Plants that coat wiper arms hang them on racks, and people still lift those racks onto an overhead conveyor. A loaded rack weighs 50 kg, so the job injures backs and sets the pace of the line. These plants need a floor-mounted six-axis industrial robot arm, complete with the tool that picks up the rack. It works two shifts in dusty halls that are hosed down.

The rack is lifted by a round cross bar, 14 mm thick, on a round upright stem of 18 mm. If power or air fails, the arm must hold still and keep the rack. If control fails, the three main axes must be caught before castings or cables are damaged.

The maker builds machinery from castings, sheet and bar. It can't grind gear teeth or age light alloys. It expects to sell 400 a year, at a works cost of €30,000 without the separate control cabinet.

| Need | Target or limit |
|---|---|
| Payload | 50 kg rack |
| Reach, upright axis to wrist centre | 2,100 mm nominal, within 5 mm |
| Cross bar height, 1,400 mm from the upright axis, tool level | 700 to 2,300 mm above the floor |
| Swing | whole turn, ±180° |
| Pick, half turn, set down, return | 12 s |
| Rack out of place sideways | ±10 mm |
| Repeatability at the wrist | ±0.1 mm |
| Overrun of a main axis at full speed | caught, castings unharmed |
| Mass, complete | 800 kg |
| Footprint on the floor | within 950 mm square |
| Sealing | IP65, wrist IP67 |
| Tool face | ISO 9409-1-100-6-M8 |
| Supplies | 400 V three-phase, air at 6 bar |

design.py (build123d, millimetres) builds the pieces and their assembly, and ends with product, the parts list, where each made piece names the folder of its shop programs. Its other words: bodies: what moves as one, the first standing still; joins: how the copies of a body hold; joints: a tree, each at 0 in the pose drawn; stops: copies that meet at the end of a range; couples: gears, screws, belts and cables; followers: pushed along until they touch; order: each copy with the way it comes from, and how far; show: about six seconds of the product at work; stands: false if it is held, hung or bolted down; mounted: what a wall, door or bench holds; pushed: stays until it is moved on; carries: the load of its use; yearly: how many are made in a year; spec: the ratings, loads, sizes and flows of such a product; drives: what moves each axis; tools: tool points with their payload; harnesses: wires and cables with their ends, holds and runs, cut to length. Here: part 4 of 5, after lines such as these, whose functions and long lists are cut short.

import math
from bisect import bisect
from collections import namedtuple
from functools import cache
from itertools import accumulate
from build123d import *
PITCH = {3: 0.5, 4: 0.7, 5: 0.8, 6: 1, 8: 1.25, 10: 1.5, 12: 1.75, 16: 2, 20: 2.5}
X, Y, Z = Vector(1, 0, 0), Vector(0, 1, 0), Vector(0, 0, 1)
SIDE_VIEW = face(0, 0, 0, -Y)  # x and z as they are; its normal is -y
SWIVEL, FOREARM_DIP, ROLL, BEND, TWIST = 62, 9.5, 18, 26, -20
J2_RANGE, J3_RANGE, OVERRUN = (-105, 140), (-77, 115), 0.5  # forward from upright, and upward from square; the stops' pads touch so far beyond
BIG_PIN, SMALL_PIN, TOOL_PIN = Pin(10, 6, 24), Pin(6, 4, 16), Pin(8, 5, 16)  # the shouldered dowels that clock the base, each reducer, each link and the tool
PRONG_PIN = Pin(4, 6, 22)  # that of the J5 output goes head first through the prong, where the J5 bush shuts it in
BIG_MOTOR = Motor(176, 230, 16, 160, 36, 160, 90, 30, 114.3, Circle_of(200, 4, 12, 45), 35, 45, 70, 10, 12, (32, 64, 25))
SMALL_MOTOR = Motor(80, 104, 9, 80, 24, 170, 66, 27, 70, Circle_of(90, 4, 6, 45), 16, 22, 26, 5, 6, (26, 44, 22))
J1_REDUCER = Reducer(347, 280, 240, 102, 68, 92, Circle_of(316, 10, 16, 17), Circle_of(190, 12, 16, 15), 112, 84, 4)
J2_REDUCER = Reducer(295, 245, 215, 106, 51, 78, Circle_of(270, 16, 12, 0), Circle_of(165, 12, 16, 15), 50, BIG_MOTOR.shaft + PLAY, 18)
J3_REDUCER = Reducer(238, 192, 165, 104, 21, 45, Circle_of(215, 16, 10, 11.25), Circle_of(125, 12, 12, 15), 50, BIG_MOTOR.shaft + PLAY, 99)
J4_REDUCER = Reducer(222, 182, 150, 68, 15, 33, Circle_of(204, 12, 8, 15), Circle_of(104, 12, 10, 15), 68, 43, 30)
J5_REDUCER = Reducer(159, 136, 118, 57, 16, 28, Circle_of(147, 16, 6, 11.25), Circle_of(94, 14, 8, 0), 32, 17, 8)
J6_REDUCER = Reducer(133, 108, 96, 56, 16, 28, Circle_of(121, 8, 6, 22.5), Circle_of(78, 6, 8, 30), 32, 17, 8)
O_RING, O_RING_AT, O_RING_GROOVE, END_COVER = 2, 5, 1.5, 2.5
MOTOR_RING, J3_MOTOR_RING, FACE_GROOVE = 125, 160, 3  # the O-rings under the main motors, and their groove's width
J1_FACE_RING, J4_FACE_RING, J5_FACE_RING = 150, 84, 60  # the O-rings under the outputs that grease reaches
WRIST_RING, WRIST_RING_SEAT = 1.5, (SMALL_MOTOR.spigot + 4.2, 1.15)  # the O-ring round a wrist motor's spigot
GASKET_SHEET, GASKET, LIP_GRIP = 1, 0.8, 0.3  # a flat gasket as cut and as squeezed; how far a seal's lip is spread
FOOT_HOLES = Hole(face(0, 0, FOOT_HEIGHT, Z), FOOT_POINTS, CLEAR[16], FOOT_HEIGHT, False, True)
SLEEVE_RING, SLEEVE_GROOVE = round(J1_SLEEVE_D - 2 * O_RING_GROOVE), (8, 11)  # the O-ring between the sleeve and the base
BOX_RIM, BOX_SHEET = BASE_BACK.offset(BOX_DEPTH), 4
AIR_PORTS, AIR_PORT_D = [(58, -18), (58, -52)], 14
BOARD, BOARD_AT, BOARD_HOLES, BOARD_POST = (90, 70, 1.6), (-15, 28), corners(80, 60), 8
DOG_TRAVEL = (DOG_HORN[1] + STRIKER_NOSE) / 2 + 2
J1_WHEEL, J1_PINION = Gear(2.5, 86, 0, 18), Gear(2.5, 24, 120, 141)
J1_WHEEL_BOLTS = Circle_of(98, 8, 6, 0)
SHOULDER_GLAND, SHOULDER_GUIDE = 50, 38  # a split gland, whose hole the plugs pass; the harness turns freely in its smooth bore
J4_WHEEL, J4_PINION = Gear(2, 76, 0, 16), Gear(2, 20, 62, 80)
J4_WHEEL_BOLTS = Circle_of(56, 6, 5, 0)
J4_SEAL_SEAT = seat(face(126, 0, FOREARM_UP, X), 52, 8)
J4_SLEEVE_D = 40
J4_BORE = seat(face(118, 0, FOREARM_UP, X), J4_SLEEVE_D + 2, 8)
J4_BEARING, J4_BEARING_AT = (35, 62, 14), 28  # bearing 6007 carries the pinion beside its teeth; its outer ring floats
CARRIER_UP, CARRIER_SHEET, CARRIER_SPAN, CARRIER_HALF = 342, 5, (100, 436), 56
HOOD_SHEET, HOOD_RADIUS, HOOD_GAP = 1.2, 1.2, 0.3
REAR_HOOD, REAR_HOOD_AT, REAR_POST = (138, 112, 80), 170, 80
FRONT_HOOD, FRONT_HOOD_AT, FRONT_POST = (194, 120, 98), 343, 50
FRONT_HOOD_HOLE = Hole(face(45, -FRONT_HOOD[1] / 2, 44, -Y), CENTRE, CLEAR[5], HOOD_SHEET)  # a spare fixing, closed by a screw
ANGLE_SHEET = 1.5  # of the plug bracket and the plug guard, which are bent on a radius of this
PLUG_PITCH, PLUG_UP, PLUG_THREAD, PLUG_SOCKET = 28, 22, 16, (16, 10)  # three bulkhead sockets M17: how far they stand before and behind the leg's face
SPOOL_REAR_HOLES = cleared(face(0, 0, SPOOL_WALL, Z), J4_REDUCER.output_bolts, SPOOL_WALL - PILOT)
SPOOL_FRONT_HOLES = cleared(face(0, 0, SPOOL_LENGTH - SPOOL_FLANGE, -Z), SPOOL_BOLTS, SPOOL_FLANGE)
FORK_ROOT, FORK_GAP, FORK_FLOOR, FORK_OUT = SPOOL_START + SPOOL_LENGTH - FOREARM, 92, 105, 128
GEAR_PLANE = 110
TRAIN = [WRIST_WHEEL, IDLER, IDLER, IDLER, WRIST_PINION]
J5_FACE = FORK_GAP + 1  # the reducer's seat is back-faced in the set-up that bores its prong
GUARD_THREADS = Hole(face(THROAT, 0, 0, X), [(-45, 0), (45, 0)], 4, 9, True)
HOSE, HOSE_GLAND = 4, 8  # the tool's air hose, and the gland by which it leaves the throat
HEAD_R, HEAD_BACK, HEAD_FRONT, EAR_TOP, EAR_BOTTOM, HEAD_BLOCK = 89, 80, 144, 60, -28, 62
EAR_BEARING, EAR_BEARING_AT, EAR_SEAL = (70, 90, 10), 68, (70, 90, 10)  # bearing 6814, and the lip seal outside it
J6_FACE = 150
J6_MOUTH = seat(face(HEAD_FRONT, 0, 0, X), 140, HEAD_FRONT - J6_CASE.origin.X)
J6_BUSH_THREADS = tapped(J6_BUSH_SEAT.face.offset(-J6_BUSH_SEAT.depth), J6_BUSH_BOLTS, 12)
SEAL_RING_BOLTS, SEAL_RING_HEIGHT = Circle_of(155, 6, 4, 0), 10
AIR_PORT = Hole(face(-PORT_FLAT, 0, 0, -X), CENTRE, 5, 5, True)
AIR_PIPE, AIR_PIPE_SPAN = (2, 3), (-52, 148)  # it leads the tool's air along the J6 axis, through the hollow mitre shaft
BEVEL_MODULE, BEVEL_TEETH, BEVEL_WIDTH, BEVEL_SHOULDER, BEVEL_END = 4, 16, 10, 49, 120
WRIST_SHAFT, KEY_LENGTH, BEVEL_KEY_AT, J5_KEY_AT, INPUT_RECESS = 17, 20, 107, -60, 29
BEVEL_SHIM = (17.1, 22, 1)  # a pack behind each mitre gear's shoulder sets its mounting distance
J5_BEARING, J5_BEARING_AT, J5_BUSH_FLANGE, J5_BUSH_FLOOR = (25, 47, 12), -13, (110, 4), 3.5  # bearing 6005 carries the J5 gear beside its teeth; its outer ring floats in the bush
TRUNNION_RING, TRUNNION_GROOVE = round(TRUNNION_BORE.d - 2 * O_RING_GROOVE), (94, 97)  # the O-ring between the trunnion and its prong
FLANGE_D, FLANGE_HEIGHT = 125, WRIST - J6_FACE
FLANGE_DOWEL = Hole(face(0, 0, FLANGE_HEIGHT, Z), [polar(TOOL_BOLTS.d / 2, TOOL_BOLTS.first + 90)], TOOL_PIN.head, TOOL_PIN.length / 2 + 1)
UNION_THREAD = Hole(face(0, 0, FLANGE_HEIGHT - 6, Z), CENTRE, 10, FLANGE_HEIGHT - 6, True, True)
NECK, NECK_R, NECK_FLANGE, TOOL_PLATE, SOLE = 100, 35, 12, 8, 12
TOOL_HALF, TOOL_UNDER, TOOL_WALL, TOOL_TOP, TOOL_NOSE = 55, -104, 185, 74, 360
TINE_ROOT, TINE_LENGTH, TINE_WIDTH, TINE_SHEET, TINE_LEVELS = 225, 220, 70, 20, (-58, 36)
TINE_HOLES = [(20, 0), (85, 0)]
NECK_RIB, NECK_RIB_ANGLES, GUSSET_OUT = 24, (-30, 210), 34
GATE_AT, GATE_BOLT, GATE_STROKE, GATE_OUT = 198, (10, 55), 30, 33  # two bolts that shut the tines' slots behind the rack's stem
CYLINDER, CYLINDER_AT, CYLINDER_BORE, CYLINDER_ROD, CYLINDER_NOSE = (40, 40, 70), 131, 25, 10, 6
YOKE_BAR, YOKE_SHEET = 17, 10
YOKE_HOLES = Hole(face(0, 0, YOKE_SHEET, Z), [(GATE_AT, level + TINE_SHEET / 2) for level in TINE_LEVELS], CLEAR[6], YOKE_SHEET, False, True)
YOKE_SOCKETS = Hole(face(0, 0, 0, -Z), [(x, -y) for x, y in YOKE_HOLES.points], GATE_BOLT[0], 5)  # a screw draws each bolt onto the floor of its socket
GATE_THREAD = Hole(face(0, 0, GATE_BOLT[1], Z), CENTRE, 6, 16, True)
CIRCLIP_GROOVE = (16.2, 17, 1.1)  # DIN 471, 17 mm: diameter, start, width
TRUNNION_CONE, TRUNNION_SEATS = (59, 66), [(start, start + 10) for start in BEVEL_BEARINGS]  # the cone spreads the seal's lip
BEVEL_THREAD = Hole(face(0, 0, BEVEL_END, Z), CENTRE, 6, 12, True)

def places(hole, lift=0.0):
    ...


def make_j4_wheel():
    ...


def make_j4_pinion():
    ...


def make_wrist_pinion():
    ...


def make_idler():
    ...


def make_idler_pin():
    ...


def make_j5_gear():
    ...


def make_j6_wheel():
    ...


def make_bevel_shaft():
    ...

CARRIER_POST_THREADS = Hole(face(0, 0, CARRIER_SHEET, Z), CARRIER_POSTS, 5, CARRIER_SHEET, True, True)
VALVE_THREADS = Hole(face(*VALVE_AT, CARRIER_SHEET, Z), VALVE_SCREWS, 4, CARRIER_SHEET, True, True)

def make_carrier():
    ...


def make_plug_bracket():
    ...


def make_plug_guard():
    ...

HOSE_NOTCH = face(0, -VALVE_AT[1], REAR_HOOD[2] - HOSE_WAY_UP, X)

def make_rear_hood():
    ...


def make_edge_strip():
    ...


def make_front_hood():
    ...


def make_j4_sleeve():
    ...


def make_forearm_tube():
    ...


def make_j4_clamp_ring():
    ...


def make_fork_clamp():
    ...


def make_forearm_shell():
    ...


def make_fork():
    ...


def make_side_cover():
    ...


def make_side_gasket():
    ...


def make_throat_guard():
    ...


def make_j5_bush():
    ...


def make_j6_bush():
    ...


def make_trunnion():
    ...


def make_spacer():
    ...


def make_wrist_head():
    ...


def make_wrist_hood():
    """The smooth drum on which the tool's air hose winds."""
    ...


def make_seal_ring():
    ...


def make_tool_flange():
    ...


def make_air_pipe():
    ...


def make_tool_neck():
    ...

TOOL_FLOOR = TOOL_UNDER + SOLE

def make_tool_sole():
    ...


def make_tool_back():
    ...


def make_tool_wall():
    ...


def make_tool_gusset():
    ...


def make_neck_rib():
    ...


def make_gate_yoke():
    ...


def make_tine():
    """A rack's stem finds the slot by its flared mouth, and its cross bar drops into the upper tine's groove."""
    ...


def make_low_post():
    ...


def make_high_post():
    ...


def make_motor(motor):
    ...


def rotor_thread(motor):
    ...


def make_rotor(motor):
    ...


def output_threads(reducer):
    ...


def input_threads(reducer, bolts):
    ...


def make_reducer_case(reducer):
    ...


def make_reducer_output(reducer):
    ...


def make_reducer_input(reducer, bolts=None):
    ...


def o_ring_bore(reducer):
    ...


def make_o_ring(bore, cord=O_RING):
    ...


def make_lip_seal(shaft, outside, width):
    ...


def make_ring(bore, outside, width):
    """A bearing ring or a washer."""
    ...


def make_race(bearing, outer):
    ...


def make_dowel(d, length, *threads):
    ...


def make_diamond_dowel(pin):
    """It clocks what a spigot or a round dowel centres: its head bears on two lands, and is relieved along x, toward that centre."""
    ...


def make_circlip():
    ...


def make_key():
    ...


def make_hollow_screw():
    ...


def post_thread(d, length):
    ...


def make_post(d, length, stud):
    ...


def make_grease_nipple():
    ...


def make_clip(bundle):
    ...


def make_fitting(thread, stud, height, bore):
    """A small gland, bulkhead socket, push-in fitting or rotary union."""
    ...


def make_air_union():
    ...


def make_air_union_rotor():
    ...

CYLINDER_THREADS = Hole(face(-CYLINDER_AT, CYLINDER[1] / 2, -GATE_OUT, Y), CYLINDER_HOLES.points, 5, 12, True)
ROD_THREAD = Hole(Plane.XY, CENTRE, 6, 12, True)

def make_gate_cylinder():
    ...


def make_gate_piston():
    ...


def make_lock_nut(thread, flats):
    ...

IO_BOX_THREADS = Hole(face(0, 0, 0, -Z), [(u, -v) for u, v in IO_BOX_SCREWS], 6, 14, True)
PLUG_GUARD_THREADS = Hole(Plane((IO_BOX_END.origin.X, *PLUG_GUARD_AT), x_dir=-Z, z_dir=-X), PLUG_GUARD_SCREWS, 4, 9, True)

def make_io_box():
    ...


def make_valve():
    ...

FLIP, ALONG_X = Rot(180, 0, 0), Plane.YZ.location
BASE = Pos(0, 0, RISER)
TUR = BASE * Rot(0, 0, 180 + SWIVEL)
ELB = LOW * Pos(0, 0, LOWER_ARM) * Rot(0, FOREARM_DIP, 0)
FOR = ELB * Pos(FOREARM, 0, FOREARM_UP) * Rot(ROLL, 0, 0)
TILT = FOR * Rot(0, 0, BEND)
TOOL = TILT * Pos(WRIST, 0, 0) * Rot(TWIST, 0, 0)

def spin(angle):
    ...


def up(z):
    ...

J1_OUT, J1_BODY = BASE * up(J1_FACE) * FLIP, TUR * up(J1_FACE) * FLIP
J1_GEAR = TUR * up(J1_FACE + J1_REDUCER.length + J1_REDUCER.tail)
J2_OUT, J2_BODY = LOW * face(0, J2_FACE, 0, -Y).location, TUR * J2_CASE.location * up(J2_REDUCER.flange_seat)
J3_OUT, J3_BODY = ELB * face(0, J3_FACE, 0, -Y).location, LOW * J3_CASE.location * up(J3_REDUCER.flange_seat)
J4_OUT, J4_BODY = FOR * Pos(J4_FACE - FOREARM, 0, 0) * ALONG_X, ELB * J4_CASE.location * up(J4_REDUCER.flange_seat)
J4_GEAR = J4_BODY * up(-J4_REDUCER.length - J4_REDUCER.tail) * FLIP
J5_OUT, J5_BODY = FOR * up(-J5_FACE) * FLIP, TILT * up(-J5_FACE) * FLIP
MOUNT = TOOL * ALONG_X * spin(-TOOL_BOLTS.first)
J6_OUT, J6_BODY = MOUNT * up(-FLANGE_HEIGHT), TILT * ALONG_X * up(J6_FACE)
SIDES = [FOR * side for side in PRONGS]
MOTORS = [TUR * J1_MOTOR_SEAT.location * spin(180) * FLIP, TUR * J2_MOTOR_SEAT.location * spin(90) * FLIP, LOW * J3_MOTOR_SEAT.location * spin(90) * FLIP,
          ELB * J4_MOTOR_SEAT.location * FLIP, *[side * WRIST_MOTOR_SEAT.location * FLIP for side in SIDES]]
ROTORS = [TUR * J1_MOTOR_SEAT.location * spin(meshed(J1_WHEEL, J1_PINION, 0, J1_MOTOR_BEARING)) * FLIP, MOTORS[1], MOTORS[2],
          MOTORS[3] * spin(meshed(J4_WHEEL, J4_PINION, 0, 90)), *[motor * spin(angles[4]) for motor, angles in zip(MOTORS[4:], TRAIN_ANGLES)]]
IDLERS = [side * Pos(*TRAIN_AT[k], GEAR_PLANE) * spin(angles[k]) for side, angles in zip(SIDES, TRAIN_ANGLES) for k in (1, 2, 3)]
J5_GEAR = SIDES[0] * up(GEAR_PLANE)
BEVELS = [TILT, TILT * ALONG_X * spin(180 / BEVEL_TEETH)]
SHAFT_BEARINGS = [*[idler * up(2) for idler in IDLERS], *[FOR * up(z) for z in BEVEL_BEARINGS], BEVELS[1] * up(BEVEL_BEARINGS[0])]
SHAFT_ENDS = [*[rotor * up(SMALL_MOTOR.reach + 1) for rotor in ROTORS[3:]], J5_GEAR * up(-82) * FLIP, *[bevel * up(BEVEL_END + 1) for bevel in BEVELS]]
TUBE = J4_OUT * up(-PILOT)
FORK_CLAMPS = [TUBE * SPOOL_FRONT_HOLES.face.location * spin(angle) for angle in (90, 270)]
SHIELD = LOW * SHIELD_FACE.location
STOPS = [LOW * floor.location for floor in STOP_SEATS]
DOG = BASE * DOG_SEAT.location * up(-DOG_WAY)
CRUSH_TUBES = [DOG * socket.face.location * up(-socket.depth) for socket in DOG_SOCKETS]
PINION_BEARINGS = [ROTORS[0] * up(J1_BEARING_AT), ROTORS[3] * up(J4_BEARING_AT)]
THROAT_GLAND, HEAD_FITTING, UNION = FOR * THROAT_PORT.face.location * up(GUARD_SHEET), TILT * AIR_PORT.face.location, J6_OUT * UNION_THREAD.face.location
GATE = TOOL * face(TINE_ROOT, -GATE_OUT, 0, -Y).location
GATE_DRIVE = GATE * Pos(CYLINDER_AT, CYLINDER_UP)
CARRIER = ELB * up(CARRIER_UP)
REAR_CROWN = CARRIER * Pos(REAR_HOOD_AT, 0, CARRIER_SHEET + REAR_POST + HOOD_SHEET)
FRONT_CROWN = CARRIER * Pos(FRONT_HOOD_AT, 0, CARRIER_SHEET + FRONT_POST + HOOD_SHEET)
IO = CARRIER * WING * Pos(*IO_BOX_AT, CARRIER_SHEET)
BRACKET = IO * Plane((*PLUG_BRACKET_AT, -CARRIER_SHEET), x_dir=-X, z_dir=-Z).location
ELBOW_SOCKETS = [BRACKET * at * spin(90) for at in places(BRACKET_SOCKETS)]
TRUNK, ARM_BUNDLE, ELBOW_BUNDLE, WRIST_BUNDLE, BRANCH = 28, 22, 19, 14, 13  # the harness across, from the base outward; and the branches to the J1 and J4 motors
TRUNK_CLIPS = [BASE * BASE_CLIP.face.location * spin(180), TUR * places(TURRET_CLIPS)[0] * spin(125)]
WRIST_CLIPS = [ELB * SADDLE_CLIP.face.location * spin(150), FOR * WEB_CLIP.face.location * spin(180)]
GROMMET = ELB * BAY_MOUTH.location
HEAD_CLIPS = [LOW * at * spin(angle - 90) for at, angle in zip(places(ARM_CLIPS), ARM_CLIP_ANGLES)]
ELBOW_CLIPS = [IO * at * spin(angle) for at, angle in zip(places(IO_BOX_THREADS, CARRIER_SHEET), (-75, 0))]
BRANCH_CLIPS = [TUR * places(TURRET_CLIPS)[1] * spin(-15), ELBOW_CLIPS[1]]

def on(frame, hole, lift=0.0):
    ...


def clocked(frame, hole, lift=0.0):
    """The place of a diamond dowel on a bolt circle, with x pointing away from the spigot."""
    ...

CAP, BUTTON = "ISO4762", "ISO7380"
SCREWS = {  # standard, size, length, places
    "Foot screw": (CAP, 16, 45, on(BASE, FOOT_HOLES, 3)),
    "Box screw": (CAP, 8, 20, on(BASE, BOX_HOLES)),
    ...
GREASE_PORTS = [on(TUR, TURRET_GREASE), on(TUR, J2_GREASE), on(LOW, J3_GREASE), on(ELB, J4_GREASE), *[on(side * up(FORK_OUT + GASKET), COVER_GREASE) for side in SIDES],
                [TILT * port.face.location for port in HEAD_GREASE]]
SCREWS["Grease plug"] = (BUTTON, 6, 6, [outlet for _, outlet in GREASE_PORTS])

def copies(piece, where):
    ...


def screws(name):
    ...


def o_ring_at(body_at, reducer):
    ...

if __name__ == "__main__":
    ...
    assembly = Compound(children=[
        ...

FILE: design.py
        CARRIER * make_carrier(),  # Carrier-1
        REAR_CROWN * FLIP * make_rear_hood(),  # Rear hood-1
        *copies(make_edge_strip(), [REAR_CROWN * FLIP * HOSE_NOTCH.location * up(end * (REAR_HOOD[0] - HOOD_SHEET) / 2) for end in (1, -1)]),  # Edge strip
        FRONT_CROWN * FLIP * make_front_hood(),  # Front hood-1
        *copies(make_lock_nut(5, 8), on(FRONT_CROWN * FLIP, FRONT_HOOD_HOLE, -HOOD_SHEET)),  # Hood nut
        *copies(make_post(5, REAR_POST, CARRIER_SHEET), on(CARRIER, CARRIER_POST_THREADS)[:2]),  # Rear post
        *copies(make_post(5, FRONT_POST, CARRIER_SHEET), on(CARRIER, CARRIER_POST_THREADS)[2:]),  # Front post
        IO * make_io_box(),  # Signal box-1
        IO * PLUG_GUARD_THREADS.face.location * make_plug_guard(),  # Plug guard-1
        BRACKET * make_plug_bracket(),  # Plug bracket-1
        *copies(make_fitting(PLUG_THREAD, *PLUG_SOCKET[::-1], 12), ELBOW_SOCKETS[:2]),  # Power socket
        ELBOW_SOCKETS[2] * make_fitting(PLUG_THREAD, *PLUG_SOCKET[::-1], 12),  # Encoder socket-1
        *copies(make_lock_nut(PLUG_THREAD, 19), [at * up(-ANGLE_SHEET) for at in ELBOW_SOCKETS]),  # Socket nut
        CARRIER * VALVE_THREADS.face.location * make_valve(),  # Valve-1
        *copies(make_motor(SMALL_MOTOR), MOTORS[3:]),  # Wrist motor
        *copies(make_rotor(SMALL_MOTOR), ROTORS[3:]),  # Wrist rotor
        ROTORS[3] * make_j4_pinion(),  # J4 pinion-1
        PINION_BEARINGS[1] * make_race(J4_BEARING, False),  # J4 bearing inner ring-1
        PINION_BEARINGS[1] * make_race(J4_BEARING, True),  # J4 bearing outer ring-1
        J4_GEAR * make_j4_wheel(),  # J4 wheel-1
        J4_OUT * make_reducer_output(J4_REDUCER),  # J4 reducer output-1
        J4_BODY * make_reducer_case(J4_REDUCER),  # J4 reducer case-1
        J4_BODY * make_reducer_input(J4_REDUCER, J4_WHEEL_BOLTS),  # J4 reducer input-1
        o_ring_at(J4_BODY, J4_REDUCER) * make_o_ring(o_ring_bore(J4_REDUCER)),  # J4 O ring-1
        ELB * J4_BORE.face.location * make_lip_seal(J4_SLEEVE_D, J4_SEAL_SEAT.d, 7),  # J4 lip seal-1
        TUBE * make_j4_sleeve(),  # J4 sleeve-1
        TUBE * make_forearm_tube(),  # Forearm tube-1
        J4_OUT * up(O_RING_GROOVE / 2) * make_o_ring(J4_FACE_RING),  # J4 face O ring-1
        TUBE * SPOOL_REAR_HOLES.face.location * make_j4_clamp_ring(),  # J4 clamp ring-1
        *copies(make_fork_clamp(), FORK_CLAMPS),  # Fork clamp
        *copies(make_forearm_shell(), [TUBE, TUBE * spin(180)]),  # Forearm shell
        FOR * make_fork(),  # Fork-1
        THROAT_GLAND * make_fitting(HOSE_GLAND, 8, 12, HOSE),  # Wrist gland-1
        FOR * GUARD_THREADS.face.location * make_throat_guard(),  # Throat guard-1
        *copies(make_side_gasket(), [side * up(FORK_OUT) for side in SIDES]),  # Side gasket
        *copies(make_side_cover(), [side * up(FORK_OUT + GASKET) for side in SIDES]),  # Side cover
        *copies(make_wrist_pinion(), ROTORS[4:]),  # Wrist pinion
        *copies(make_idler(), IDLERS),  # Idler
        *copies(make_idler_pin(), [idler * up(FORK_FLOOR - GEAR_PLANE) for idler in IDLERS]),  # Idler pin
        *copies(make_circlip(), [idler * up(FORK_FLOOR - GEAR_PLANE + CIRCLIP_GROOVE[1]) for idler in IDLERS]),  # Circlip
        *copies(make_ring(17, 22.8, 10), SHAFT_BEARINGS),  # Bearing inner ring
        *copies(make_ring(23.3, 35, 10), SHAFT_BEARINGS),  # Bearing outer ring
        *copies(make_ring(6.6, 22, 2), SHAFT_ENDS),  # Shaft washer
        SHAFT_ENDS[5] * up(2) * make_hollow_screw(),  # Hollow screw-1
        J5_GEAR * make_j5_gear(),  # J5 gear-1
        SIDES[0] * up(J5_FACE) * make_j5_bush(),  # J5 bush-1
        J5_OUT * up(O_RING_GROOVE / 2) * make_o_ring(J5_FACE_RING),  # J5 face O ring-1
        J5_GEAR * up(J5_BEARING_AT) * make_race(J5_BEARING, False),  # J5 bearing inner ring-1
        J5_GEAR * up(J5_BEARING_AT) * make_race(J5_BEARING, True),  # J5 bearing outer ring-1
        J5_OUT * make_reducer_output(J5_REDUCER),  # J5 reducer output-1
        J5_BODY * make_reducer_case(J5_REDUCER),  # J5 reducer case-1
        J5_OUT * make_reducer_input(J5_REDUCER),  # J5 reducer input-1
        o_ring_at(J5_BODY, J5_REDUCER) * make_o_ring(o_ring_bore(J5_REDUCER)),  # J5 O ring-1
        o_ring_at(J6_BODY, J6_REDUCER) * make_o_ring(o_ring_bore(J6_REDUCER)),  # Wrist O ring-1
        TILT * make_wrist_head(),  # Wrist head-1

        HEAD_FITTING * make_fitting(AIR_PORT.d, 3.5, 16, AIR_PIPE[0]),  # Head fitting-1
        TILT * ALONG_X * make_air_pipe(),  # Air pipe-1
        UNION * make_air_union(),  # Air union-1
        UNION * make_air_union_rotor(),  # Air union rotor-1
        TILT * make_wrist_hood(),  # Wrist hood-1
        FOR * make_trunnion(),  # Trunnion-1
        FOR * up(sum(TRUNNION_GROOVE) / 2) * make_o_ring(TRUNNION_RING),  # Trunnion O ring-1
        FOR * up(EAR_BEARING_AT) * make_race(EAR_BEARING, False),  # Ear bearing inner ring-1
        TILT * up(EAR_BEARING_AT) * make_race(EAR_BEARING, True),  # Ear bearing outer ring-1
        TILT * up(HEAD_R) * FLIP * make_lip_seal(*EAR_SEAL),  # J5 lip seal-1
        TILT * up(GEAR_PLANE) * make_j6_wheel(),  # J6 wheel-1
        *copies(make_bevel_shaft(), BEVELS),  # Bevel shaft
        *copies(make_ring(*BEVEL_SHIM), [bevel * up(BEVEL_SHOULDER) for bevel in BEVELS]),  # Bevel shim
        *copies(make_spacer(), [bevel * up(TRUNNION_SEATS[0][1]) for bevel in BEVELS]),  # Spacer
        TILT * J6_BUSH_THREADS.face.location * make_j6_bush(),  # J6 bush-1
        *copies(make_key(), [J5_GEAR * up(J5_KEY_AT), *[bevel * up(BEVEL_KEY_AT) for bevel in BEVELS]]),  # Key
        J6_OUT * make_reducer_output(J6_REDUCER),  # J6 reducer output-1
        J6_BODY * make_reducer_case(J6_REDUCER),  # J6 reducer case-1
        BEVELS[1] * up(J6_FACE) * make_reducer_input(J6_REDUCER),  # J6 reducer input-1
        TILT * J6_MOUTH.face.location * make_seal_ring(),  # Seal ring-1
        TILT * J6_MOUTH.face.location * up(SEAL_RING_HEIGHT) * FLIP * make_lip_seal(FLANGE_D, 140, 7),  # J6 lip seal-1
        J6_OUT * make_tool_flange(),  # Tool flange-1
        clocked(J6_OUT, FLANGE_DOWEL) * make_diamond_dowel(TOOL_PIN),  # Tool dowel-1
        MOUNT * make_tool_neck(),  # Tool neck-1
        *copies(make_neck_rib(), [TOOL * Rot(angle, 0, 0) * Pos(NECK_FLANGE, NECK_R, -TOOL_PLATE / 2) for angle in NECK_RIB_ANGLES]),  # Neck rib
        TOOL * ALONG_X * up(NECK) * make_tool_back(),  # Tool back-1
        TOOL * ALONG_X * up(TOOL_WALL) * make_tool_wall(),  # Tool wall-1
        TOOL * up(TOOL_UNDER) * make_tool_sole(),  # Tool sole-1
        *copies(make_tool_gusset(), [TOOL * SIDE_VIEW.location * up(z) for z in (-GUSSET_OUT - TOOL_PLATE, GUSSET_OUT)]),  # Tool gusset
        *copies(make_tine(), [TOOL * Pos(TINE_ROOT, 0, z) for z in TINE_LEVELS]),  # Tine
        *copies(make_low_post(), [TOOL * Pos(TINE_ROOT + u, v, TOOL_FLOOR) for u, v in TINE_HOLES]),  # Low post
        *copies(make_high_post(), [TOOL * Pos(TINE_ROOT + u, v, TINE_LEVELS[0] + TINE_SHEET) for u, v in TINE_HOLES]),  # High post
        GATE_DRIVE * make_gate_cylinder(),  # Gate cylinder-1
        GATE_DRIVE * make_gate_piston(),  # Gate piston-1
        GATE * make_gate_yoke(),  # Gate yoke-1
        *copies(make_dowel(*GATE_BOLT, GATE_THREAD), on(GATE, YOKE_HOLES, YOKE_SOCKETS.depth - YOKE_SHEET - GATE_BOLT[1])),  # Gate bolt
        *copies(make_clip(TRUNK), TRUNK_CLIPS),  # Trunk clip
        *copies(make_clip(ELBOW_BUNDLE), ELBOW_CLIPS[:1]),  # Elbow clip
        *copies(make_clip(ARM_BUNDLE), HEAD_CLIPS),  # Arm clip
        *copies(make_clip(BRANCH), BRANCH_CLIPS),  # Branch clip
        *copies(make_clip(WRIST_BUNDLE), WRIST_CLIPS),  # Wrist clip
        *copies(make_grease_nipple(), [inlet for inlet, _ in GREASE_PORTS]),  # Grease nipple
        *screws("Foot screw"),  # Foot screw
        *screws("Box screw"),  # Box screw
        *screws("Earth screw"),  # Earth screw
        *screws("Plate screw"),  # Plate screw
        *screws("Hatch screw"),  # Hatch screw
        *screws("Socket screw"),  # Socket screw
        *screws("Board screw"),  # Board screw
        *screws("Sleeve screw"),  # Sleeve screw
        *screws("J1 case screw"),  # J1 case screw
        *screws("J1 output screw"),  # J1 output screw
        *screws("J1 wheel screw"),  # J1 wheel screw
        *screws("J1 pinion screw"),  # J1 pinion screw
        *screws("J2 case screw"),  # J2 case screw
        *screws("Fixed stop screw"),  # Fixed stop screw
        *screws("J2 output screw"),  # J2 output screw
        *screws("J3 case screw"),  # J3 case screw
        *screws("J3 output screw"),  # J3 output screw
        *screws("J4 case screw"),  # J4 case screw
        *screws("J4 output screw"),  # J4 output screw
        *screws("J4 wheel screw"),  # J4 wheel screw
        *screws("J5 case screw"),  # J5 case screw
        *screws("J5 output screw"),  # J5 output screw
        *screws("J6 bush screw"),  # J6 bush screw
        *screws("J6 case screw"),  # J6 case screw
        *screws("J6 output screw"),  # J6 output screw
        *screws("Main motor screw"),  # Main motor screw
        *screws("Wrist motor screw"),  # Wrist motor screw
        *screws("Shaft screw"),  # Shaft screw
        *screws("Stop screw"),  # Stop screw
        *screws("Shield screw"),  # Shield screw
        *screws("Arm cover screw"),  # Arm cover screw
        *screws("Clip screw"),  # Clip screw
        *screws("Carrier screw"),  # Carrier screw
        *screws("Hood screw"),  # Hood screw
        *screws("Hood side screw"),  # Hood side screw
        *screws("Signal box screw"),  # Signal box screw
        *screws("Plug guard screw"),  # Plug guard screw
        *screws("Valve screw"),  # Valve screw
        *screws("Fork screw"),  # Fork screw
        *screws("Shell screw"),  # Shell screw
        *screws("Guard screw"),  # Guard screw
        *screws("Trunnion screw"),  # Trunnion screw
        *screws("Cover screw"),  # Cover screw
        *screws("Wrist hood screw"),  # Wrist hood screw
        *screws("Seal ring screw"),  # Seal ring screw
        *screws("Tool screw"),  # Tool screw
        *screws("Tine screw"),  # Tine screw
        *screws("Cylinder screw"),  # Cylinder screw
        *screws("Yoke screw"),  # Yoke screw
        *screws("Gate screw"),  # Gate screw
        *screws("Striker screw"),  # Striker screw
        *screws("Keeper screw"),  # Keeper screw
        *screws("Base plug"),  # Base plug
        *screws("Grease plug"),  # Grease plug
    ])

# ---------------------------------------------------------------- pieces

IVORY, BLACK, GREY, BLUE = "#e6e8d2 paint", "#23272b paint", "#4d565e paint", "#12499c paint"
IRON, ALLOY, STEEL, SHEET, TEMPERED = "ductile iron", "aluminium A356", "mild steel S235", "steel DC01", "alloy steel 42CrMo4"
MADE = [
    (STEEL, BLUE, ["Floor plate", "Riser leg", "Riser top"]),
    (STEEL, IVORY, ["Battery plate", "Shield"]),
    (TEMPERED, IVORY, ["Fixed stop", "Striker"]),
    ("wear steel 450 HB", IVORY, ["Keeper"]),
    (IRON, IVORY, ["Base", "Turret", "Lower arm"]),
    (ALLOY, IVORY, ["Connector box", "Elbow housing", "Fork", "Wrist head"]),  # the links stay as cast, without T6, so their main screws bear on steel rings and have threads of over 3 d
    (ALLOY, "aluminium", ["Forearm tube"]),
    (SHEET, IVORY, ["Hatch", "Arm cover"]),
    (SHEET, "zinc steel", ["Plug bracket", "Plug guard"]),
    (SHEET, GREY, ["Rear hood", "Front hood"]),
    ("aluminium 5052-H32", BLACK, ["Forearm shell", "Side cover", "Throat guard", "Wrist hood"]),
    ("aluminium 6061-T6", BLACK, ["Seal ring", "Low post", "High post"]),
    ("aluminium 6061-T6", "aluminium", ["J6 bush"]),
    # Only the teeth are hardened, by induction, so the gears keep their hobbed size and roundness; the flanks are not ground
    (TEMPERED, "steel", ["J1 wheel", "J1 pinion", "J4 wheel", "J4 pinion", "Wrist pinion", "Idler", "J5 gear", "J6 wheel", "Bevel shaft"]),
    ("steel C45", "blackened steel", ["J1 sleeve", "J1 pinion washer", "J4 sleeve", "Idler pin", "J5 bush", "Trunnion", "Spacer"]),
    ("steel C45", "zinc steel", ["Stop block", "J3 clamp ring", "J4 clamp ring", "Fork clamp"]),
    (TEMPERED, "blackened steel", ["Tool flange", "Dog"]),
    ("stainless steel 304", "stainless", ["Air pipe", "Crush tube"]),
    (STEEL, BLACK, ["Socket plate", "Carrier", "Tool neck", "Tool back", "Tool wall", "Tool sole", "Tool gusset", "Neck rib", "Tine", "Gate yoke"]),
    ("TPU", "#d9961e rubber", ["Stop pad", "Dog pad"]),  # urethane of 60 Shore D, renewed after a crash
    ("rubber NBR", "black rubber", ["Side gasket", "Box gasket", "Hatch gasket"]),
    ("FR4", "green", ["Battery board"]),
]
GRADE, PLAIN_SCREWS = {CAP: "12.9", BUTTON: "10.9"}, ("Earth screw", "Socket screw", "Box screw", "Board screw")  # the first three bond the earth
RATIOS = {"J1": 36, "J2": 162, "J3": 141, "J4": 32.54, "J5": 105, "J6": 59}  # of the reducers alone
REDUCERS = {  # sizes, rated N m, grams, the screws of the wheel on a hollow input
    "J1": (J1_REDUCER, 1960, 55600, J1_WHEEL_BOLTS), "J2": (J2_REDUCER, 3720, 41600, None), "J3": (J3_REDUCER, 1600, 23000, None),
    "J4": (J4_REDUCER, 490, 14600, J4_WHEEL_BOLTS), "J5": (J5_REDUCER, 412, 6300, None), "J6": (J6_REDUCER, 245, 3800, None),
}
MAIN_MOTOR = "AC servo motor 400 V 4.4 kW, 28 N m at 1500 rpm, 71 N m peak, 5000 rpm top, with shaft seal, 24 V brake of 43 N m and absolute encoder"
WRIST_MOTOR = "AC servo motor 400 V 1.25 kW, 4 N m at 3000 rpm, 12 N m peak, 6000 rpm top, with short shaft to order, shaft seal, 24 V brake of 5 N m and absolute encoder"
GATE_CYLINDER = f"compact air cylinder {CYLINDER_BORE} x {GATE_STROKE}, single acting with return spring, 260 N at 6 bar, with push-in port"
AIR_UNION = "miniature rotary union for air, 10 bar, M10, sealed socket for 3 mm pipe and push-in port for 4 mm hose"


def point(frame, x=0.0, y=0.0, z=0.0):
    return [round(v, 3) for v in (frame * Pos(x, y, z)).position]


def way(frame, direction=Z):
    return [round(v, 6) for v in (frame * Pos(direction)).position - frame.position]


def female(hole):
    return [{"male": False, "d": hole.d, "pitch": PITCH[hole.d], "from": point(at), "to": point(at, z=-hole.depth)} for at in places(hole)]


def thread(male, d, pitch, length):
    return [{"male": male, "d": d, "pitch": pitch, "from": [0, 0, 0], "to": [0, 0, -length]}]


def bought(name, finish, material, grams, threads=()):
    return {"bought": name, "finish": finish, "material": material, "grams": grams, **({"threads": threads} if threads else {})}


def reducer_pieces(axis):
    reducer, rated, grams, bolts = REDUCERS[axis]
    name = f"{'hollow ' if bolts else ''}cycloidal reducer {RATIOS[axis]}:1, {rated} N m, sealed, with main bearings" + " and floating input coupling" * (axis in ("J2", "J3"))
    volumes = [part.volume for part in (make_reducer_case(reducer), make_reducer_output(reducer), make_reducer_input(reducer, bolts))]
    case, output, shaft = (round(grams * volume / sum(volumes)) for volume in volumes)
    return {f"{axis} reducer case": bought(name, {"J4": BLACK, "J5": "steel", "J6": "steel"}.get(axis, IVORY), "steel", case),
            f"{axis} reducer output": bought(name, "steel", "steel", output, female(output_threads(reducer))),
            f"{axis} reducer input": bought(name, "steel", "steel", shaft, female(input_threads(reducer, bolts)) if bolts else ())}


PIECES = {
    **{name: {"folder": name.lower().replace(" ", "_"), "material": material, "finish": finish} for material, finish, names in MADE for name in names},
    **{name: {"bought": f"{standard} M{d}x{length} {GRADE[standard]}" + " with locking and sealing patch" * (name not in PLAIN_SCREWS)}
       for name, (standard, d, length, _) in SCREWS.items()},
    **{name: piece for axis in REDUCERS for name, piece in reducer_pieces(axis).items()},
    **{f"{name} O ring": {"bought": f"ORING {o_ring_bore(reducer)}x{O_RING}", "material": "rubber NBR"}
       for name, reducer in (("J1", J1_REDUCER), ("J2", J2_REDUCER), ("J3", J3_REDUCER), ("J4", J4_REDUCER), ("J5", J5_REDUCER), ("Wrist", J6_REDUCER))},
    **{f"{name} O ring": {"bought": f"ORING {bore}x{cord}", "material": "rubber NBR"}
       for name, bore, cord in (("Main motor", MOTOR_RING, O_RING), ("J3 motor", J3_MOTOR_RING, O_RING), ("Wrist motor", SMALL_MOTOR.spigot, WRIST_RING),
                                ("Sleeve", SLEEVE_RING, O_RING), ("Trunnion", TRUNNION_RING, O_RING), ("J1 face", J1_FACE_RING, O_RING), ("J4 face", J4_FACE_RING, O_RING),
                                ("J5 face", J5_FACE_RING, O_RING))},
    "Main motor": bought(MAIN_MOTOR, BLACK, "steel", 17000),
    "Main rotor": bought(MAIN_MOTOR, "steel", "steel", 5000, female(rotor_thread(BIG_MOTOR))),
    "Wrist motor": bought(WRIST_MOTOR, BLACK, "steel", 3600),
    "Wrist rotor": bought(WRIST_MOTOR, "steel", "steel", 1150, female(rotor_thread(SMALL_MOTOR))),
    "J1 lip seal": bought("radial shaft seal 80x100x10 NBR", "black rubber", "rubber NBR", 45),
    "J4 lip seal": bought("radial shaft seal 40x52x7 NBR", "black rubber", "rubber NBR", 10),
    "J5 lip seal": bought("radial shaft seal 70x90x10 NBR", "black rubber", "rubber NBR", 40),
    "J6 lip seal": bought("radial shaft seal 125x140x7 NBR", "black rubber", "rubber NBR", 35),
    "Bearing inner ring": {"bought": "BEARING 6003"},  # with C3 play, for the tight seats
    "Bearing outer ring": {"bought": "BEARING 6003"},
    "Ear bearing inner ring": bought("ball bearing 6814-2RS 70x90x10", "steel", "steel", 55),
    "Ear bearing outer ring": bought("ball bearing 6814-2RS 70x90x10", "steel", "steel", 85),
    "J1 bearing inner ring": bought("ball bearing 6911-2Z 55x80x13", "steel", "steel", 80),
    "J1 bearing outer ring": bought("ball bearing 6911-2Z 55x80x13", "steel", "steel", 105),
    "J4 bearing inner ring": bought("ball bearing 6007-2Z 35x62x14", "steel", "steel", 65),
    "J4 bearing outer ring": bought("ball bearing 6007-2Z 35x62x14", "steel", "steel", 90),
    "J5 bearing inner ring": bought("ball bearing 6005-2Z 25x47x12", "steel", "steel", 33),
    "J5 bearing outer ring": bought("ball bearing 6005-2Z 25x47x12", "steel", "steel", 47),
    "Bevel shim": bought("shim rings 17x22, a pack of 1 mm in steps of 0.05", "steel", "spring steel", 1.2),
    "Circlip": {**bought("circlip DIN 471 17x1", "blackened steel", "spring steel", 1), "flexible": True},
    "Key": bought(f"parallel key DIN 6885 A 5x5x{KEY_LENGTH}", "steel", "steel", 3.7),
    "Foot washer": {"bought": "ISO7089 M16"},
    "Earth lock washer": bought("serrated lock washer DIN 6798 A M6", "zinc steel", "spring steel", 0.4),
    "Shaft washer": bought("washer DIN 440 M6", "zinc steel", "steel", 5),
    **{f"{name} dowel": bought(f"{form} locating pin, hardened and ground, head {pin.head}, press-in shank {pin.shank}, {pin.length} long", "steel", "steel", grams)
       for name, form, pin, grams in (("Foot", "round", BIG_PIN, 9.8), ("Main", "diamond", BIG_PIN, 7), ("Wrist", "diamond", SMALL_PIN, 1.8),
                                      ("Prong", "diamond", PRONG_PIN, 3.1), ("Tool", "diamond", TOOL_PIN, 3.1))},
    "Gate bolt": bought("hardened parallel pin with internal thread ISO 8735 10x55", "steel", "steel", 30, female(GATE_THREAD)),
    "Grease nipple": bought("grease nipple DIN 71412 A M6", "zinc steel", "steel", 3, thread(True, 6, 1, 5)),
    "Board post": bought("hexagon spacer M3x8, male-female", "brass", "brass", 1.5, thread(True, 3, 0.5, BOX_SHEET) + female(post_thread(3, BOARD_POST))),
    "Rear post": bought("hexagon spacer M5x80, male-female", "zinc steel", "steel", 42, thread(True, 5, 0.8, CARRIER_SHEET) + female(post_thread(5, REAR_POST))),
    "Front post": bought("hexagon spacer M5x50, male-female", "zinc steel", "steel", 26, thread(True, 5, 0.8, CARRIER_SHEET) + female(post_thread(5, FRONT_POST))),
    **{f"{name} clip": bought(f"rubber-lined cable clip DIN 3016, {bundle} mm", "zinc steel", "steel", grams)
       for name, bundle, grams in (("Trunk", TRUNK, 21), ("Arm", ARM_BUNDLE, 17), ("Elbow", ELBOW_BUNDLE, 15), ("Wrist", WRIST_BUNDLE, 11), ("Branch", BRANCH, 10))},
    "Bay grommet": bought("split rubber cable grommet for a 52 mm hole and a 14 mm cable", "black rubber", "rubber EPDM", 34),
    "Edge strip": bought("EPDM edge protector clip for 1 to 1.5 mm sheet", "black rubber", "rubber EPDM", 3),
    "Shoulder gland": bought("split cable bushing M50x1.5, smooth bore 38", "black plastic", "PA6", 40, thread(True, SHOULDER_GLAND, 1.5, 10)),
    "Shoulder gland nut": bought("lock nut M50x1.5", "black plastic", "PA6", 5, thread(False, SHOULDER_GLAND, 1.5, 4)),
    "Wrist gland": bought("cable gland M8x1.25", "black plastic", "PA6", 2, thread(True, HOSE_GLAND, PITCH[HOSE_GLAND], 8)),
    "Hollow screw": bought("vented socket screw M6x12, bore 3.5, with locking patch", "steel", "steel", 4, thread(True, BEVEL_THREAD.d, 1, BEVEL_THREAD.depth)),
    "Head fitting": bought("push-in fitting for 4 mm hose, M5, with sealing ring", "brass", "brass", 3, thread(True, AIR_PORT.d, PITCH[AIR_PORT.d], 3.5)),
    "Air union": bought(AIR_UNION, "brass", "brass", 18, thread(True, UNION_THREAD.d, PITCH[UNION_THREAD.d], UNION_THREAD.depth)),
    "Air union rotor": bought(AIR_UNION, "stainless", "stainless", 5),
    "Gate cylinder": bought(GATE_CYLINDER, BLACK, "aluminium", 230, female(CYLINDER_THREADS)),
    "Gate piston": bought(GATE_CYLINDER, "stainless", "stainless", 60, female(ROD_THREAD)),
    "Air fitting": bought("self-sealing push-in bulkhead fitting for 6 mm hose, M14x1", "brass", "brass", 35, thread(True, AIR_PORT_D, 1, 10)),
    "Air fitting nut": bought("lock nut M14x1", "brass", "brass", 6, thread(False, AIR_PORT_D, 1, 4)),
    "Hood nut": bought("hexagon nut DIN 934 M5", "zinc steel", "steel", 1.2, thread(False, 5, PITCH[5], 4)),
    "Panel socket": bought("heavy-duty bulkhead housing 10B with latch and modular crimp insert, 400 V, with contacts for 10, 16 or 40 A", "light grey paint", "aluminium", 150),
    "Plug hood": bought("heavy-duty hood 10B with cable gland and modular crimp insert, 400 V, with contacts for 10, 16 or 40 A", "light grey paint", "aluminium", 210),
    "Power socket": bought("bulkhead power socket M17, 6 poles with leading earth, 630 V 14 A, coded", "nickel", "zinc", 22, thread(True, PLUG_THREAD, 1, PLUG_SOCKET[1])),
    "Encoder socket": bought("bulkhead signal socket M17, 17 poles, 60 V", "nickel", "zinc", 22, thread(True, PLUG_THREAD, 1, PLUG_SOCKET[1])),
    "Socket nut": bought("lock nut M16x1", "nickel", "brass", 4, thread(False, PLUG_THREAD, 1, 4)),
    "Signal box": bought("tool signal distribution box 24 V, IP65, with M12 sockets", GREY, "aluminium", 950, female(IO_BOX_THREADS) + female(PLUG_GUARD_THREADS)),
    "Valve": bought("3/2 solenoid valve 24 V 1 W for tool air, normally closed, with push-in ports and silencer", "aluminium", "aluminium", 140),
}

# ---------------------------------------------------------------- motion


def these(name, *numbers):
    return [f"{name}-{k}" for k in numbers]


def batch(name, size, which=0):
    return these(name, *range(which * size + 1, (which + 1) * size + 1))


def every(*names):
    return [copy for name in names for copy in batch(name, len(SCREWS[name][3]) if name in SCREWS else 1)]


def greasers(*numbers):
    return these("Grease nipple", *numbers) + these("Grease plug", *numbers)


def shaft_end(number):
    return [f"Shaft washer-{number}", f"Shaft screw-{number}"]


IDLER_NAMES = [f"{axis} idler {k}" for axis in ("J5", "J6") for k in (1, 2, 3)]
BODIES = {
    "base": ["Base-1"],
    "dog": ["Dog-1", *batch("Crush tube", 2)],
    "turret": every("Turret", "J1 reducer case", "J1 O ring", "J1 case screw", "J1 lip seal", "J2 reducer case", "J2 O ring", "J2 case screw", "Fixed stop", "Fixed stop screw",
                    "Striker", "Striker screw", "J1 bearing outer ring") + these("Main dowel", 1, 3)
    + these("Main motor", 1, 2) + batch("Main motor O ring", 2) + batch("Main motor screw", 8) + greasers(1, 2) + ["Trunk clip-2", "Branch clip-1"] + these("Clip screw", 2, 5),
    "J1 input": every("J1 reducer input", "J1 wheel", "J1 wheel screw"),
    "J1 rotor": every("Main rotor", "J1 pinion", "J1 pinion washer", "J1 pinion screw", "J1 bearing inner ring"),
    "J2 rotor": ["Main rotor-2", "J2 reducer input-1"],
    "lower arm": every("Lower arm", "Arm cover", "Arm cover screw", "J2 reducer output", "J2 output screw", "Stop block", "Stop screw", "Shield", "Shield screw",
                       "Shoulder gland", "Shoulder gland nut", "J3 reducer case", "J3 O ring", "J3 motor O ring", "J3 case screw") + ["Stop block-2"] + these("Main dowel", 4, 5)
    + ["Main motor-3"] + batch("Main motor screw", 4, 2) + batch("Stop pad", 4) + greasers(3) + batch("Arm clip", 2) + these("Clip screw", 3, 4),
    "J3 rotor": ["Main rotor-3", "J3 reducer input-1"],
    "elbow": every("Elbow housing", "J3 reducer output", "J3 output screw", "J3 clamp ring", "Carrier", "Carrier screw", "Rear hood", "Front hood",
                   "Hood screw", "Hood side screw", "Hood nut", "Signal box", "Signal box screw",
                   "Valve", "Valve screw", "Wrist motor", "Wrist motor O ring", "J4 reducer case", "J4 O ring", "J4 case screw", "J4 lip seal", "J4 bearing outer ring", "Wrist dowel") + ["Main dowel-6"]
    + every("Plug guard", "Plug guard screw", "Plug bracket", "Encoder socket", "Bay grommet") + batch("Power socket", 2) + batch("Socket nut", 3)
    + batch("Edge strip", 2) + batch("Rear post", 2) + batch("Front post", 2) + batch("Wrist motor screw", 4) + greasers(4) + ["Elbow clip-1", "Branch clip-2", "Wrist clip-1", "Clip screw-6"],
    "J4 input": every("J4 reducer input", "J4 wheel", "J4 wheel screw"),
    "J4 rotor": every("Wrist rotor", "J4 pinion", "J4 bearing inner ring") + shaft_end(1),
    "forearm": every("Fork", "Forearm tube", "J4 reducer output", "J4 output screw", "J4 sleeve", "Fork screw", "Shell screw", "J4 face O ring", "Wrist gland",
                     "Throat guard", "Guard screw", "Cover screw", "J5 bush", "J5 reducer output", "J5 output screw", "Trunnion", "Trunnion screw", "Ear bearing inner ring")
    + batch("Forearm shell", 2) + batch("Side gasket", 2) + batch("Side cover", 2) + these("Wrist motor", 2, 3) + these("Wrist motor O ring", 2, 3) + these("Wrist motor screw", *range(5, 13))
    + every("J4 clamp ring", "J5 bearing outer ring", "Trunnion O ring", "J5 face O ring", "Prong dowel") + batch("Fork clamp", 2) + these("Wrist dowel", 2, 6) + ["Wrist clip-2", "Clip screw-7"]
    + batch("Idler pin", 6) + batch("Circlip", 6) + batch("Bearing inner ring", 6) + these("Bearing outer ring", 7, 8) + greasers(5, 6),
    "J5 input": every("J5 reducer input", "J5 gear", "J5 bearing inner ring", "Key") + shaft_end(4),
    "J5 rotor": ["Wrist rotor-2", "Wrist pinion-1"] + shaft_end(2),
    "J6 rotor": ["Wrist rotor-3", "Wrist pinion-2"] + shaft_end(3),
    **{name: [f"Idler-{k}", f"Bearing outer ring-{k}"] for k, name in enumerate(IDLER_NAMES, 1)},
    "head": every("Wrist head", "Wrist hood", "Wrist hood screw", "J5 reducer case", "J5 case screw", "J6 reducer case", "J6 case screw", "Ear bearing outer ring",
                  "Seal ring", "Seal ring screw", "J6 lip seal", "J5 O ring", "Wrist O ring", "Head fitting", "Air pipe", "Air union rotor", "J5 lip seal", "J6 bush", "J6 bush screw")
    + these("Wrist dowel", 3, 4) + ["Bearing outer ring-9"] + greasers(7),
    "cross shaft": every("Bevel shaft", "Bevel shim", "J6 wheel", "Spacer") + ["Key-2"] + these("Bearing inner ring", 7, 8) + shaft_end(5),
    "J6 input": ["Bevel shaft-2", "Bevel shim-2", "Bearing inner ring-9", "Spacer-2", "Key-3", "J6 reducer input-1", "Shaft washer-6", "Hollow screw-1"],
    "flange": every("Tool flange", "J6 reducer output", "J6 output screw", "Tool dowel", "Tool neck", "Tool back", "Tool wall", "Tool sole", "Tool screw", "Tine screw",
                    "Air union", "Gate cylinder", "Cylinder screw") + ["Wrist dowel-5"]
    + [copy for name in ("Tool gusset", "Neck rib", "Tine", "Low post", "High post") for copy in batch(name, 2)],
    "gate": every("Gate piston", "Gate yoke", "Yoke screw", "Gate screw") + batch("Gate bolt", 2),
}


def hinge(name, carrier, moves, frame, direction=Z, limits=None, pose=0):
    return {"name": name, "type": "hinge", "on": carrier, "moves": moves, "at": point(frame), "axis": way(frame, direction),
            **({"range": [limit - pose for limit in limits]} if limits else {})}


JOINTS = [
    hinge("J1", "base", "turret", J1_BODY, -Z, (-180, 180), SWIVEL),
    hinge("J2", "turret", "lower arm", J2_BODY, -Z, J2_RANGE),
    hinge("J3", "lower arm", "elbow", J3_BODY, Z, J3_RANGE, -FOREARM_DIP),
    hinge("J4", "elbow", "forearm", J4_BODY, Z, (-360, 360), ROLL - 90),
    hinge("J5", "forearm", "head", FOR, Z, (-145, 145), BEND),
    hinge("J6", "head", "flange", J6_BODY, Z, (-360, 360), TWIST),
    {"name": "gate", "type": "slide", "on": "flange", "moves": "gate", "at": point(GATE_DRIVE), "axis": way(GATE), "range": [0, GATE_STROKE]},
    {"name": "dog", "type": "slide", "on": "base", "moves": "dog", "at": point(DOG), "axis": way(DOG, Y), "range": [-DOG_TRAVEL, DOG_TRAVEL]},
    hinge("J1 input", "turret", "J1 input", J1_GEAR),
    hinge("J1 rotor", "turret", "J1 rotor", ROTORS[0], -Z),
    hinge("J2 rotor", "turret", "J2 rotor", ROTORS[1], -Z),
    hinge("J3 rotor", "lower arm", "J3 rotor", ROTORS[2]),
    hinge("J4 input", "elbow", "J4 input", J4_GEAR, -Z),
    hinge("J4 rotor", "elbow", "J4 rotor", ROTORS[3]),
    hinge("J5 input", "forearm", "J5 input", J5_GEAR),
    hinge("J5 rotor", "forearm", "J5 rotor", ROTORS[4]),
    hinge("J6 input", "head", "J6 input", J6_BODY),
    hinge("cross shaft", "forearm", "cross shaft", FOR * up(HEAD_R)),
    hinge("J6 rotor", "forearm", "J6 rotor", ROTORS[5]),
    *[hinge(name, "forearm", name, idler) for name, idler in zip(IDLER_NAMES, IDLERS)],
]


def mesh(follows, drive, follower, driver, *between):
    return {"follows": follows, "drive": drive, "ratio": -driver.teeth / follower.teeth, "between": list(between)}


def train(joints, gears):
    return [mesh(joints[k + 1], joints[k], TRAIN[k + 1], TRAIN[k], gears[k + 1], gears[k]) for k in range(4)]


COUPLES = [
    *[{"follows": f"{axis} {'rotor' if axis in ('J2', 'J3') else 'input'}", "drive": axis, "ratio": -ratio,
       "between": [f"{axis} reducer input-1", f"{axis} reducer {'case' if axis == 'J5' else 'output'}-1"], "unit": True} for axis, ratio in RATIOS.items()],
    mesh("J1 rotor", "J1 input", J1_PINION, J1_WHEEL, "J1 pinion-1", "J1 wheel-1"),
    mesh("J4 rotor", "J4 input", J4_PINION, J4_WHEEL, "J4 pinion-1", "J4 wheel-1"),
    *train(["J5 input", *IDLER_NAMES[:3], "J5 rotor"], ["J5 gear-1", *batch("Idler", 3), "Wrist pinion-1"]),
    {"follows": "cross shaft", "drive": "J6 input", "ratio": -1, "between": batch("Bevel shaft", 2)},
    *train(["cross shaft", *IDLER_NAMES[3:], "J6 rotor"], ["J6 wheel-1", *batch("Idler", 3, 1), "Wrist pinion-2"]),
]
# Rated and peak are the lesser of the reducer's figure and the motor's through its gearing, at 85% on J2 and J3, 80% on J1 and J4 and 75% on J5 and J6.
DRIVES = [{"joint": axis, "by": [f"{kind} motor-{k}", f"{kind} rotor-{k}"], "rated": rated, "peak": peak, "speed": speed, "brake": True, **({"with": "J5"} if axis == "J6" else {})}
          for axis, kind, k, rated, peak, speed in (("J1", "Main", 1, 1960, 4900, 180), ("J2", "Main", 2, 3720, 9300, 180), ("J3", "Main", 3, 1600, 4000, 185),
                                                    ("J4", "Wrist", 1, 395, 1185, 260), ("J5", "Wrist", 2, 393, 1029, 260), ("J6", "Wrist", 3, 220, 610, 360))]
DRIVES.append({"joint": "gate", "by": ["Gate cylinder-1", "Gate piston-1"], "rated": 260, "peak": 260, "speed": 150})  # air opens it; without air or power its spring shuts it

# ---------------------------------------------------------------- order of assembly


def put(what, frame=None, direction=Z, travel=60):
    what = what if isinstance(what, list) else [what] if what[0] == "@" or "-" in what else every(what)
    return {"put": what, **({"from": way(frame, direction), "travel": travel} if frame else {})}


def drive_in(name, numbers=None):
    _, _, length, where = SCREWS[name]
    numbers = numbers or range(1, len(where) + 1)
    return put(these(name, *numbers), where[numbers[0] - 1], travel=length + 2)


def from_outside(name, where, centre, lift):
    """Copies on a bolt circle under an overhang: each comes in from the side, then down its hole."""
    steps = []
    for k, at in enumerate(where, 1):
        normal, out = Vector(way(at)), at.position - centre.position
        steps.append({"put": [f"{name}-{k}"], "path": [list(normal * lift), list((out - normal * out.dot(normal)).normalized() * 120)]})
    return steps


def foot_steps(name, lift):
    """Six go straight down past the turret's rim. Two lie under its tower, and are tightened with the turret swung aside."""
    under = from_outside(name, on(BASE, FOOT_HOLES), BASE, lift)
    return [put(these(name, 1, 2, 3, 5, 6, 7), BASE, travel=600), under[3], under[7]]


def group(name, *steps):
    return {"group": name, "steps": list(steps)}

def reducer_steps(axis, frame, o_ring=None):
    """A reducer with its O-ring and the dowel of its case. The output's dowel is pressed into the link, so that no press bears on the reducer's bearings."""
    dowel = (these("Main dowel", 1, 3, 5) + these("Wrist dowel", 1, 3, 4))[int(axis[1]) - 1]
    return [put(every(*[f"{axis} reducer {part}" for part in ("case", "output", "input")])), {"put": [o_ring or f"{axis} O ring-1"], "in_place": "opened"},
            put(dowel, frame, -Z, 80)]


def races(name):
    return every(f"{name} bearing inner ring", f"{name} bearing outer ring")


def bearing(number):
    return [f"Bearing inner ring-{number}", f"Bearing outer ring-{number}"]


def end_steps(number):
    return [put(f"Shaft washer-{number}", SHAFT_ENDS[number - 1]), drive_in("Shaft screw", [number])]


def motor_screws(kind, number):
    return drive_in(f"{kind} motor screw", range(4 * number - 3, 4 * number + 1))


def prong_steps(k):
    side, steps = SIDES[k], []
    for n in range(3 * k + 1, 3 * k + 4):
        steps += [put(f"Idler pin-{n}", side), group(f"idler {n}", put(f"Idler-{n}"), put(bearing(n), side)),
                  put(f"@idler {n}", side), put(f"Circlip-{n}", side)]
    return steps + [group(f"J{k + 5} motor", put([f"Wrist motor-{k + 2}", f"Wrist rotor-{k + 2}"]), put(f"Wrist motor O ring-{k + 2}", side),
                          put(f"Wrist pinion-{k + 1}", side), *end_steps(k + 2)),
                    put(f"@J{k + 5} motor", side, -Z, 260), motor_screws("Wrist", k + 2)]


def cover_steps(k):
    return [put(f"Side gasket-{k + 1}", SIDES[k]), put(f"Side cover-{k + 1}", SIDES[k]), drive_in("Cover screw", range(12 * k + 1, 12 * k + 13)), put(greasers(k + 5), SIDES[k], travel=15)]


ORDER = [
    put("Floor plate"), put(batch("Riser leg", 4), BASE), put("Riser top", BASE), put(["Foot dowel-1", "Main dowel-7"], BASE),
    group("dog", put("Dog"), *[put(copy, at) for copy, at in zip(batch("Crush tube", 2), CRUSH_TUBES)]),
    group("base", put("Base"), put("Main dowel-2", BASE), drive_in("Base plug"), put(batch("Dog pad", 2), BASE), put("@dog", BASE), put("Keeper", BASE), drive_in("Keeper screw"), put("J1 face O ring", BASE)),
    group("sleeve", put("J1 sleeve"), {"put": ["Sleeve O ring-1"], "in_place": "opened"}),
    group("J1 drive", *reducer_steps("J1", J1_BODY), put("J1 wheel", BASE), drive_in("J1 wheel screw")),
    group("swivel", put("Turret"), put("J1 lip seal", BASE, -Z), put("@J1 drive", BASE, -Z), drive_in("J1 case screw"), put("Striker", BASE, -Z), drive_in("Striker screw"),
          put("@base", BASE, -Z), drive_in("J1 output screw"), put("@sleeve", BASE, -Z, 250), drive_in("Sleeve screw"), put("Trunk clip-1", BASE, -Z), drive_in("Clip screw", [1])),
    put("@swivel", BASE), *foot_steps("Foot washer", 10), *foot_steps("Foot screw", 47),
    put("Connector box", BASE, X), drive_in("Box screw"), put("Earth lock washer", BASE, X), drive_in("Earth screw"),
    put("Trunk clip-2", BASE), put("Branch clip-1", BASE), drive_in("Clip screw", [2, 5]), put(greasers(1), BASE, travel=15), put(greasers(2), TUR, Y),
    group("J1 pinion", put("J1 pinion"), put(races("J1"), ROTORS[0], -Z, 110)),
    group("J1 motor", put(["Main motor-1", "Main rotor-1"]), put("@J1 pinion", ROTORS[0]), put("J1 pinion washer", ROTORS[0], travel=100), drive_in("J1 pinion screw")),
    put("Main motor O ring-1", BASE), put("@J1 motor", BASE, travel=400), motor_screws("Main", 1),
    group("J2 drive", *reducer_steps("J2", J2_BODY)), put("@J2 drive", J2_BODY, travel=120), drive_in("J2 case screw"), put("Fixed stop", J2_BODY), drive_in("Fixed stop screw"),
    put("Main motor O ring-2", TUR, Y), put(["Main motor-2", "Main rotor-2"], TUR, Y, 130), motor_screws("Main", 2),
    group("arm", put("Lower arm"), put("Main dowel-4", J2_OUT, -Z), put(greasers(3), TUR, Y), *[step for k, stop in enumerate(STOPS) for step in (
        put(f"Stop block-{k + 1}", stop), drive_in("Stop screw", [2 * k + 1, 2 * k + 2]), put(batch("Stop pad", 2, k), stop))]),
    put("@arm", J2_BODY, travel=400), drive_in("J2 output screw"),
    group("shield", put("Shield"), put("Shoulder gland", SHIELD), put("Shoulder gland nut", SHIELD, -Z)), put("@shield", SHIELD), drive_in("Shield screw"),
    group("J3 drive", *reducer_steps("J3", J3_BODY)), put("@J3 drive", J3_BODY, travel=180), drive_in("J3 case screw"),
    put(batch("Arm clip", 2), TUR, Y), drive_in("Clip screw", [3, 4]), put("J3 motor O ring", TUR, Y), put(["Main motor-3", "Main rotor-3"], TUR, Y, 110), motor_screws("Main", 3),
    group("J4 drive", *reducer_steps("J4", J4_BODY), put("J4 wheel", J4_GEAR), drive_in("J4 wheel screw")),
    group("J4 pinion", put("J4 pinion"), put(races("J4"), ROTORS[3], -Z)),
    group("J4 motor", put(["Wrist motor-1", "Wrist rotor-1"]), put("Wrist motor O ring", ROTORS[3]), put("@J4 pinion", ROTORS[3]), *end_steps(1)),
    group("elbow", put("Elbow housing"), put("Main dowel-6", J3_OUT, -Z), put("J4 lip seal", J4_BODY, travel=130), put("@J4 drive", J4_BODY, travel=120), drive_in("J4 case screw"),
          put("@J4 motor", J4_BODY, -Z, 220), motor_screws("Wrist", 1), put(greasers(4), ELB, Y), put("Wrist clip", ELB, Y), drive_in("Clip screw", [6]),
          {"put": ["Bay grommet-1"], "path": [way(GROMMET, 14 * Z), way(ELB, 150 * Y)]}),
    put("@elbow", J3_BODY, travel=200), put("J3 clamp ring", J3_BODY), drive_in("J3 output screw"),
    group("tube", put("Forearm tube"), put("Wrist dowel-2", TUBE, -Z), put("J4 face O ring", TUBE, -Z), put("Wrist dowel-6", TUBE), put("J4 sleeve", TUBE, travel=370)),
    put("@tube", TUBE, travel=160), put("J4 clamp ring", TUBE, travel=200), drive_in("J4 output screw"),
    group("cross shaft", put("Bevel shaft-1"), put("Bevel shim-1", FOR, travel=80)),
    group("trunnion", put("Trunnion"), {"put": ["Trunnion O ring-1"], "in_place": "opened"}, put(bearing(7), FOR, -Z), put("Spacer-1", FOR), put(bearing(8), FOR),
          put("@cross shaft", FOR, -Z, 80)),
    group("J5 drive", *reducer_steps("J5", J5_BODY)),
    group("head", put("Wrist head"), put("@J5 drive", J5_BODY, travel=80), drive_in("J5 case screw"), put(races("Ear"), FOR), put("J5 lip seal", FOR)),
    group("J5 bush", put("J5 bush"), put("J5 face O ring", SIDES[0], -Z)),
    group("J5 shaft", put("J5 gear"), put(races("J5"), J5_GEAR, -Z, 90), put("Key-1", J5_GEAR, X)),
    group("J6 shaft", put("Bevel shaft-2"), put("Bevel shim-2", J6_BODY, travel=80), put(bearing(9), J6_BODY, travel=80), put("Spacer-2", J6_BODY, travel=80), put("Key-3", BEVELS[1], X),
          put("J6 bush", J6_BODY, travel=80)),
    group("J6 drive", *reducer_steps("J6", J6_BODY, "Wrist O ring-1")),
    group("seal", put("Seal ring"), put("J6 lip seal", J6_BODY)),
    group("flange", put("Tool flange"), put("Wrist dowel-5", J6_OUT, -Z)),
    group("wrist", put("Fork"), put("Throat guard", FOR, X, 300), drive_in("Guard screw"), put("Wrist gland", THROAT_GLAND), put("Wrist clip-2", FOR, Y, 130), drive_in("Clip screw", [7]),
          {"put": ["@head"], "path": [way(FOR, 2 * Z), way(FOR, 200 * X)]}, put("Prong dowel", SIDES[0]), put("@J5 bush", SIDES[0]), put("@J5 shaft", SIDES[0], travel=110), *end_steps(4),
          put("@trunnion", FOR, travel=120), drive_in("Trunnion screw"), drive_in("J5 output screw"),  # the trunnion lines the head up before the J5 screws are tightened
          {"put": ["Key-2"], "path": [way(TILT, 6 * X), way(TILT, 40 * Z)]}, put("J6 wheel", FOR), *end_steps(5),
          put("Air pipe", J6_BODY, travel=210), put("@J6 shaft", J6_BODY, travel=140), drive_in("J6 bush screw"), put("@J6 drive", J6_BODY, travel=140), drive_in("J6 case screw"),
          put("Shaft washer-6", SHAFT_ENDS[5]), put("Hollow screw", SHAFT_ENDS[5]), put("@seal", J6_BODY), drive_in("Seal ring screw"), put("@flange", J6_BODY), drive_in("J6 output screw"),
          {"put": ["Wrist hood-1"], "path": [way(TILT, -122 * X), way(TILT, -200 * Y - 60 * X)]}, drive_in("Wrist hood screw", [1, 2]), drive_in("Wrist hood screw", [3, 4]),
          put(every("Air union", "Air union rotor"), UNION), put("Head fitting", HEAD_FITTING), *[put(copy, at, travel=15) for copy, at in zip(greasers(7), GREASE_PORTS[6])],
          *prong_steps(0), *prong_steps(1), *cover_steps(0), *cover_steps(1)),
    put("@wrist", TUBE), *[put(copy, at, X, 110) for copy, at in zip(batch("Fork clamp", 2), FORK_CLAMPS)], *from_outside("Fork screw", on(TUBE, SPOOL_FRONT_HOLES), TUBE, 52),
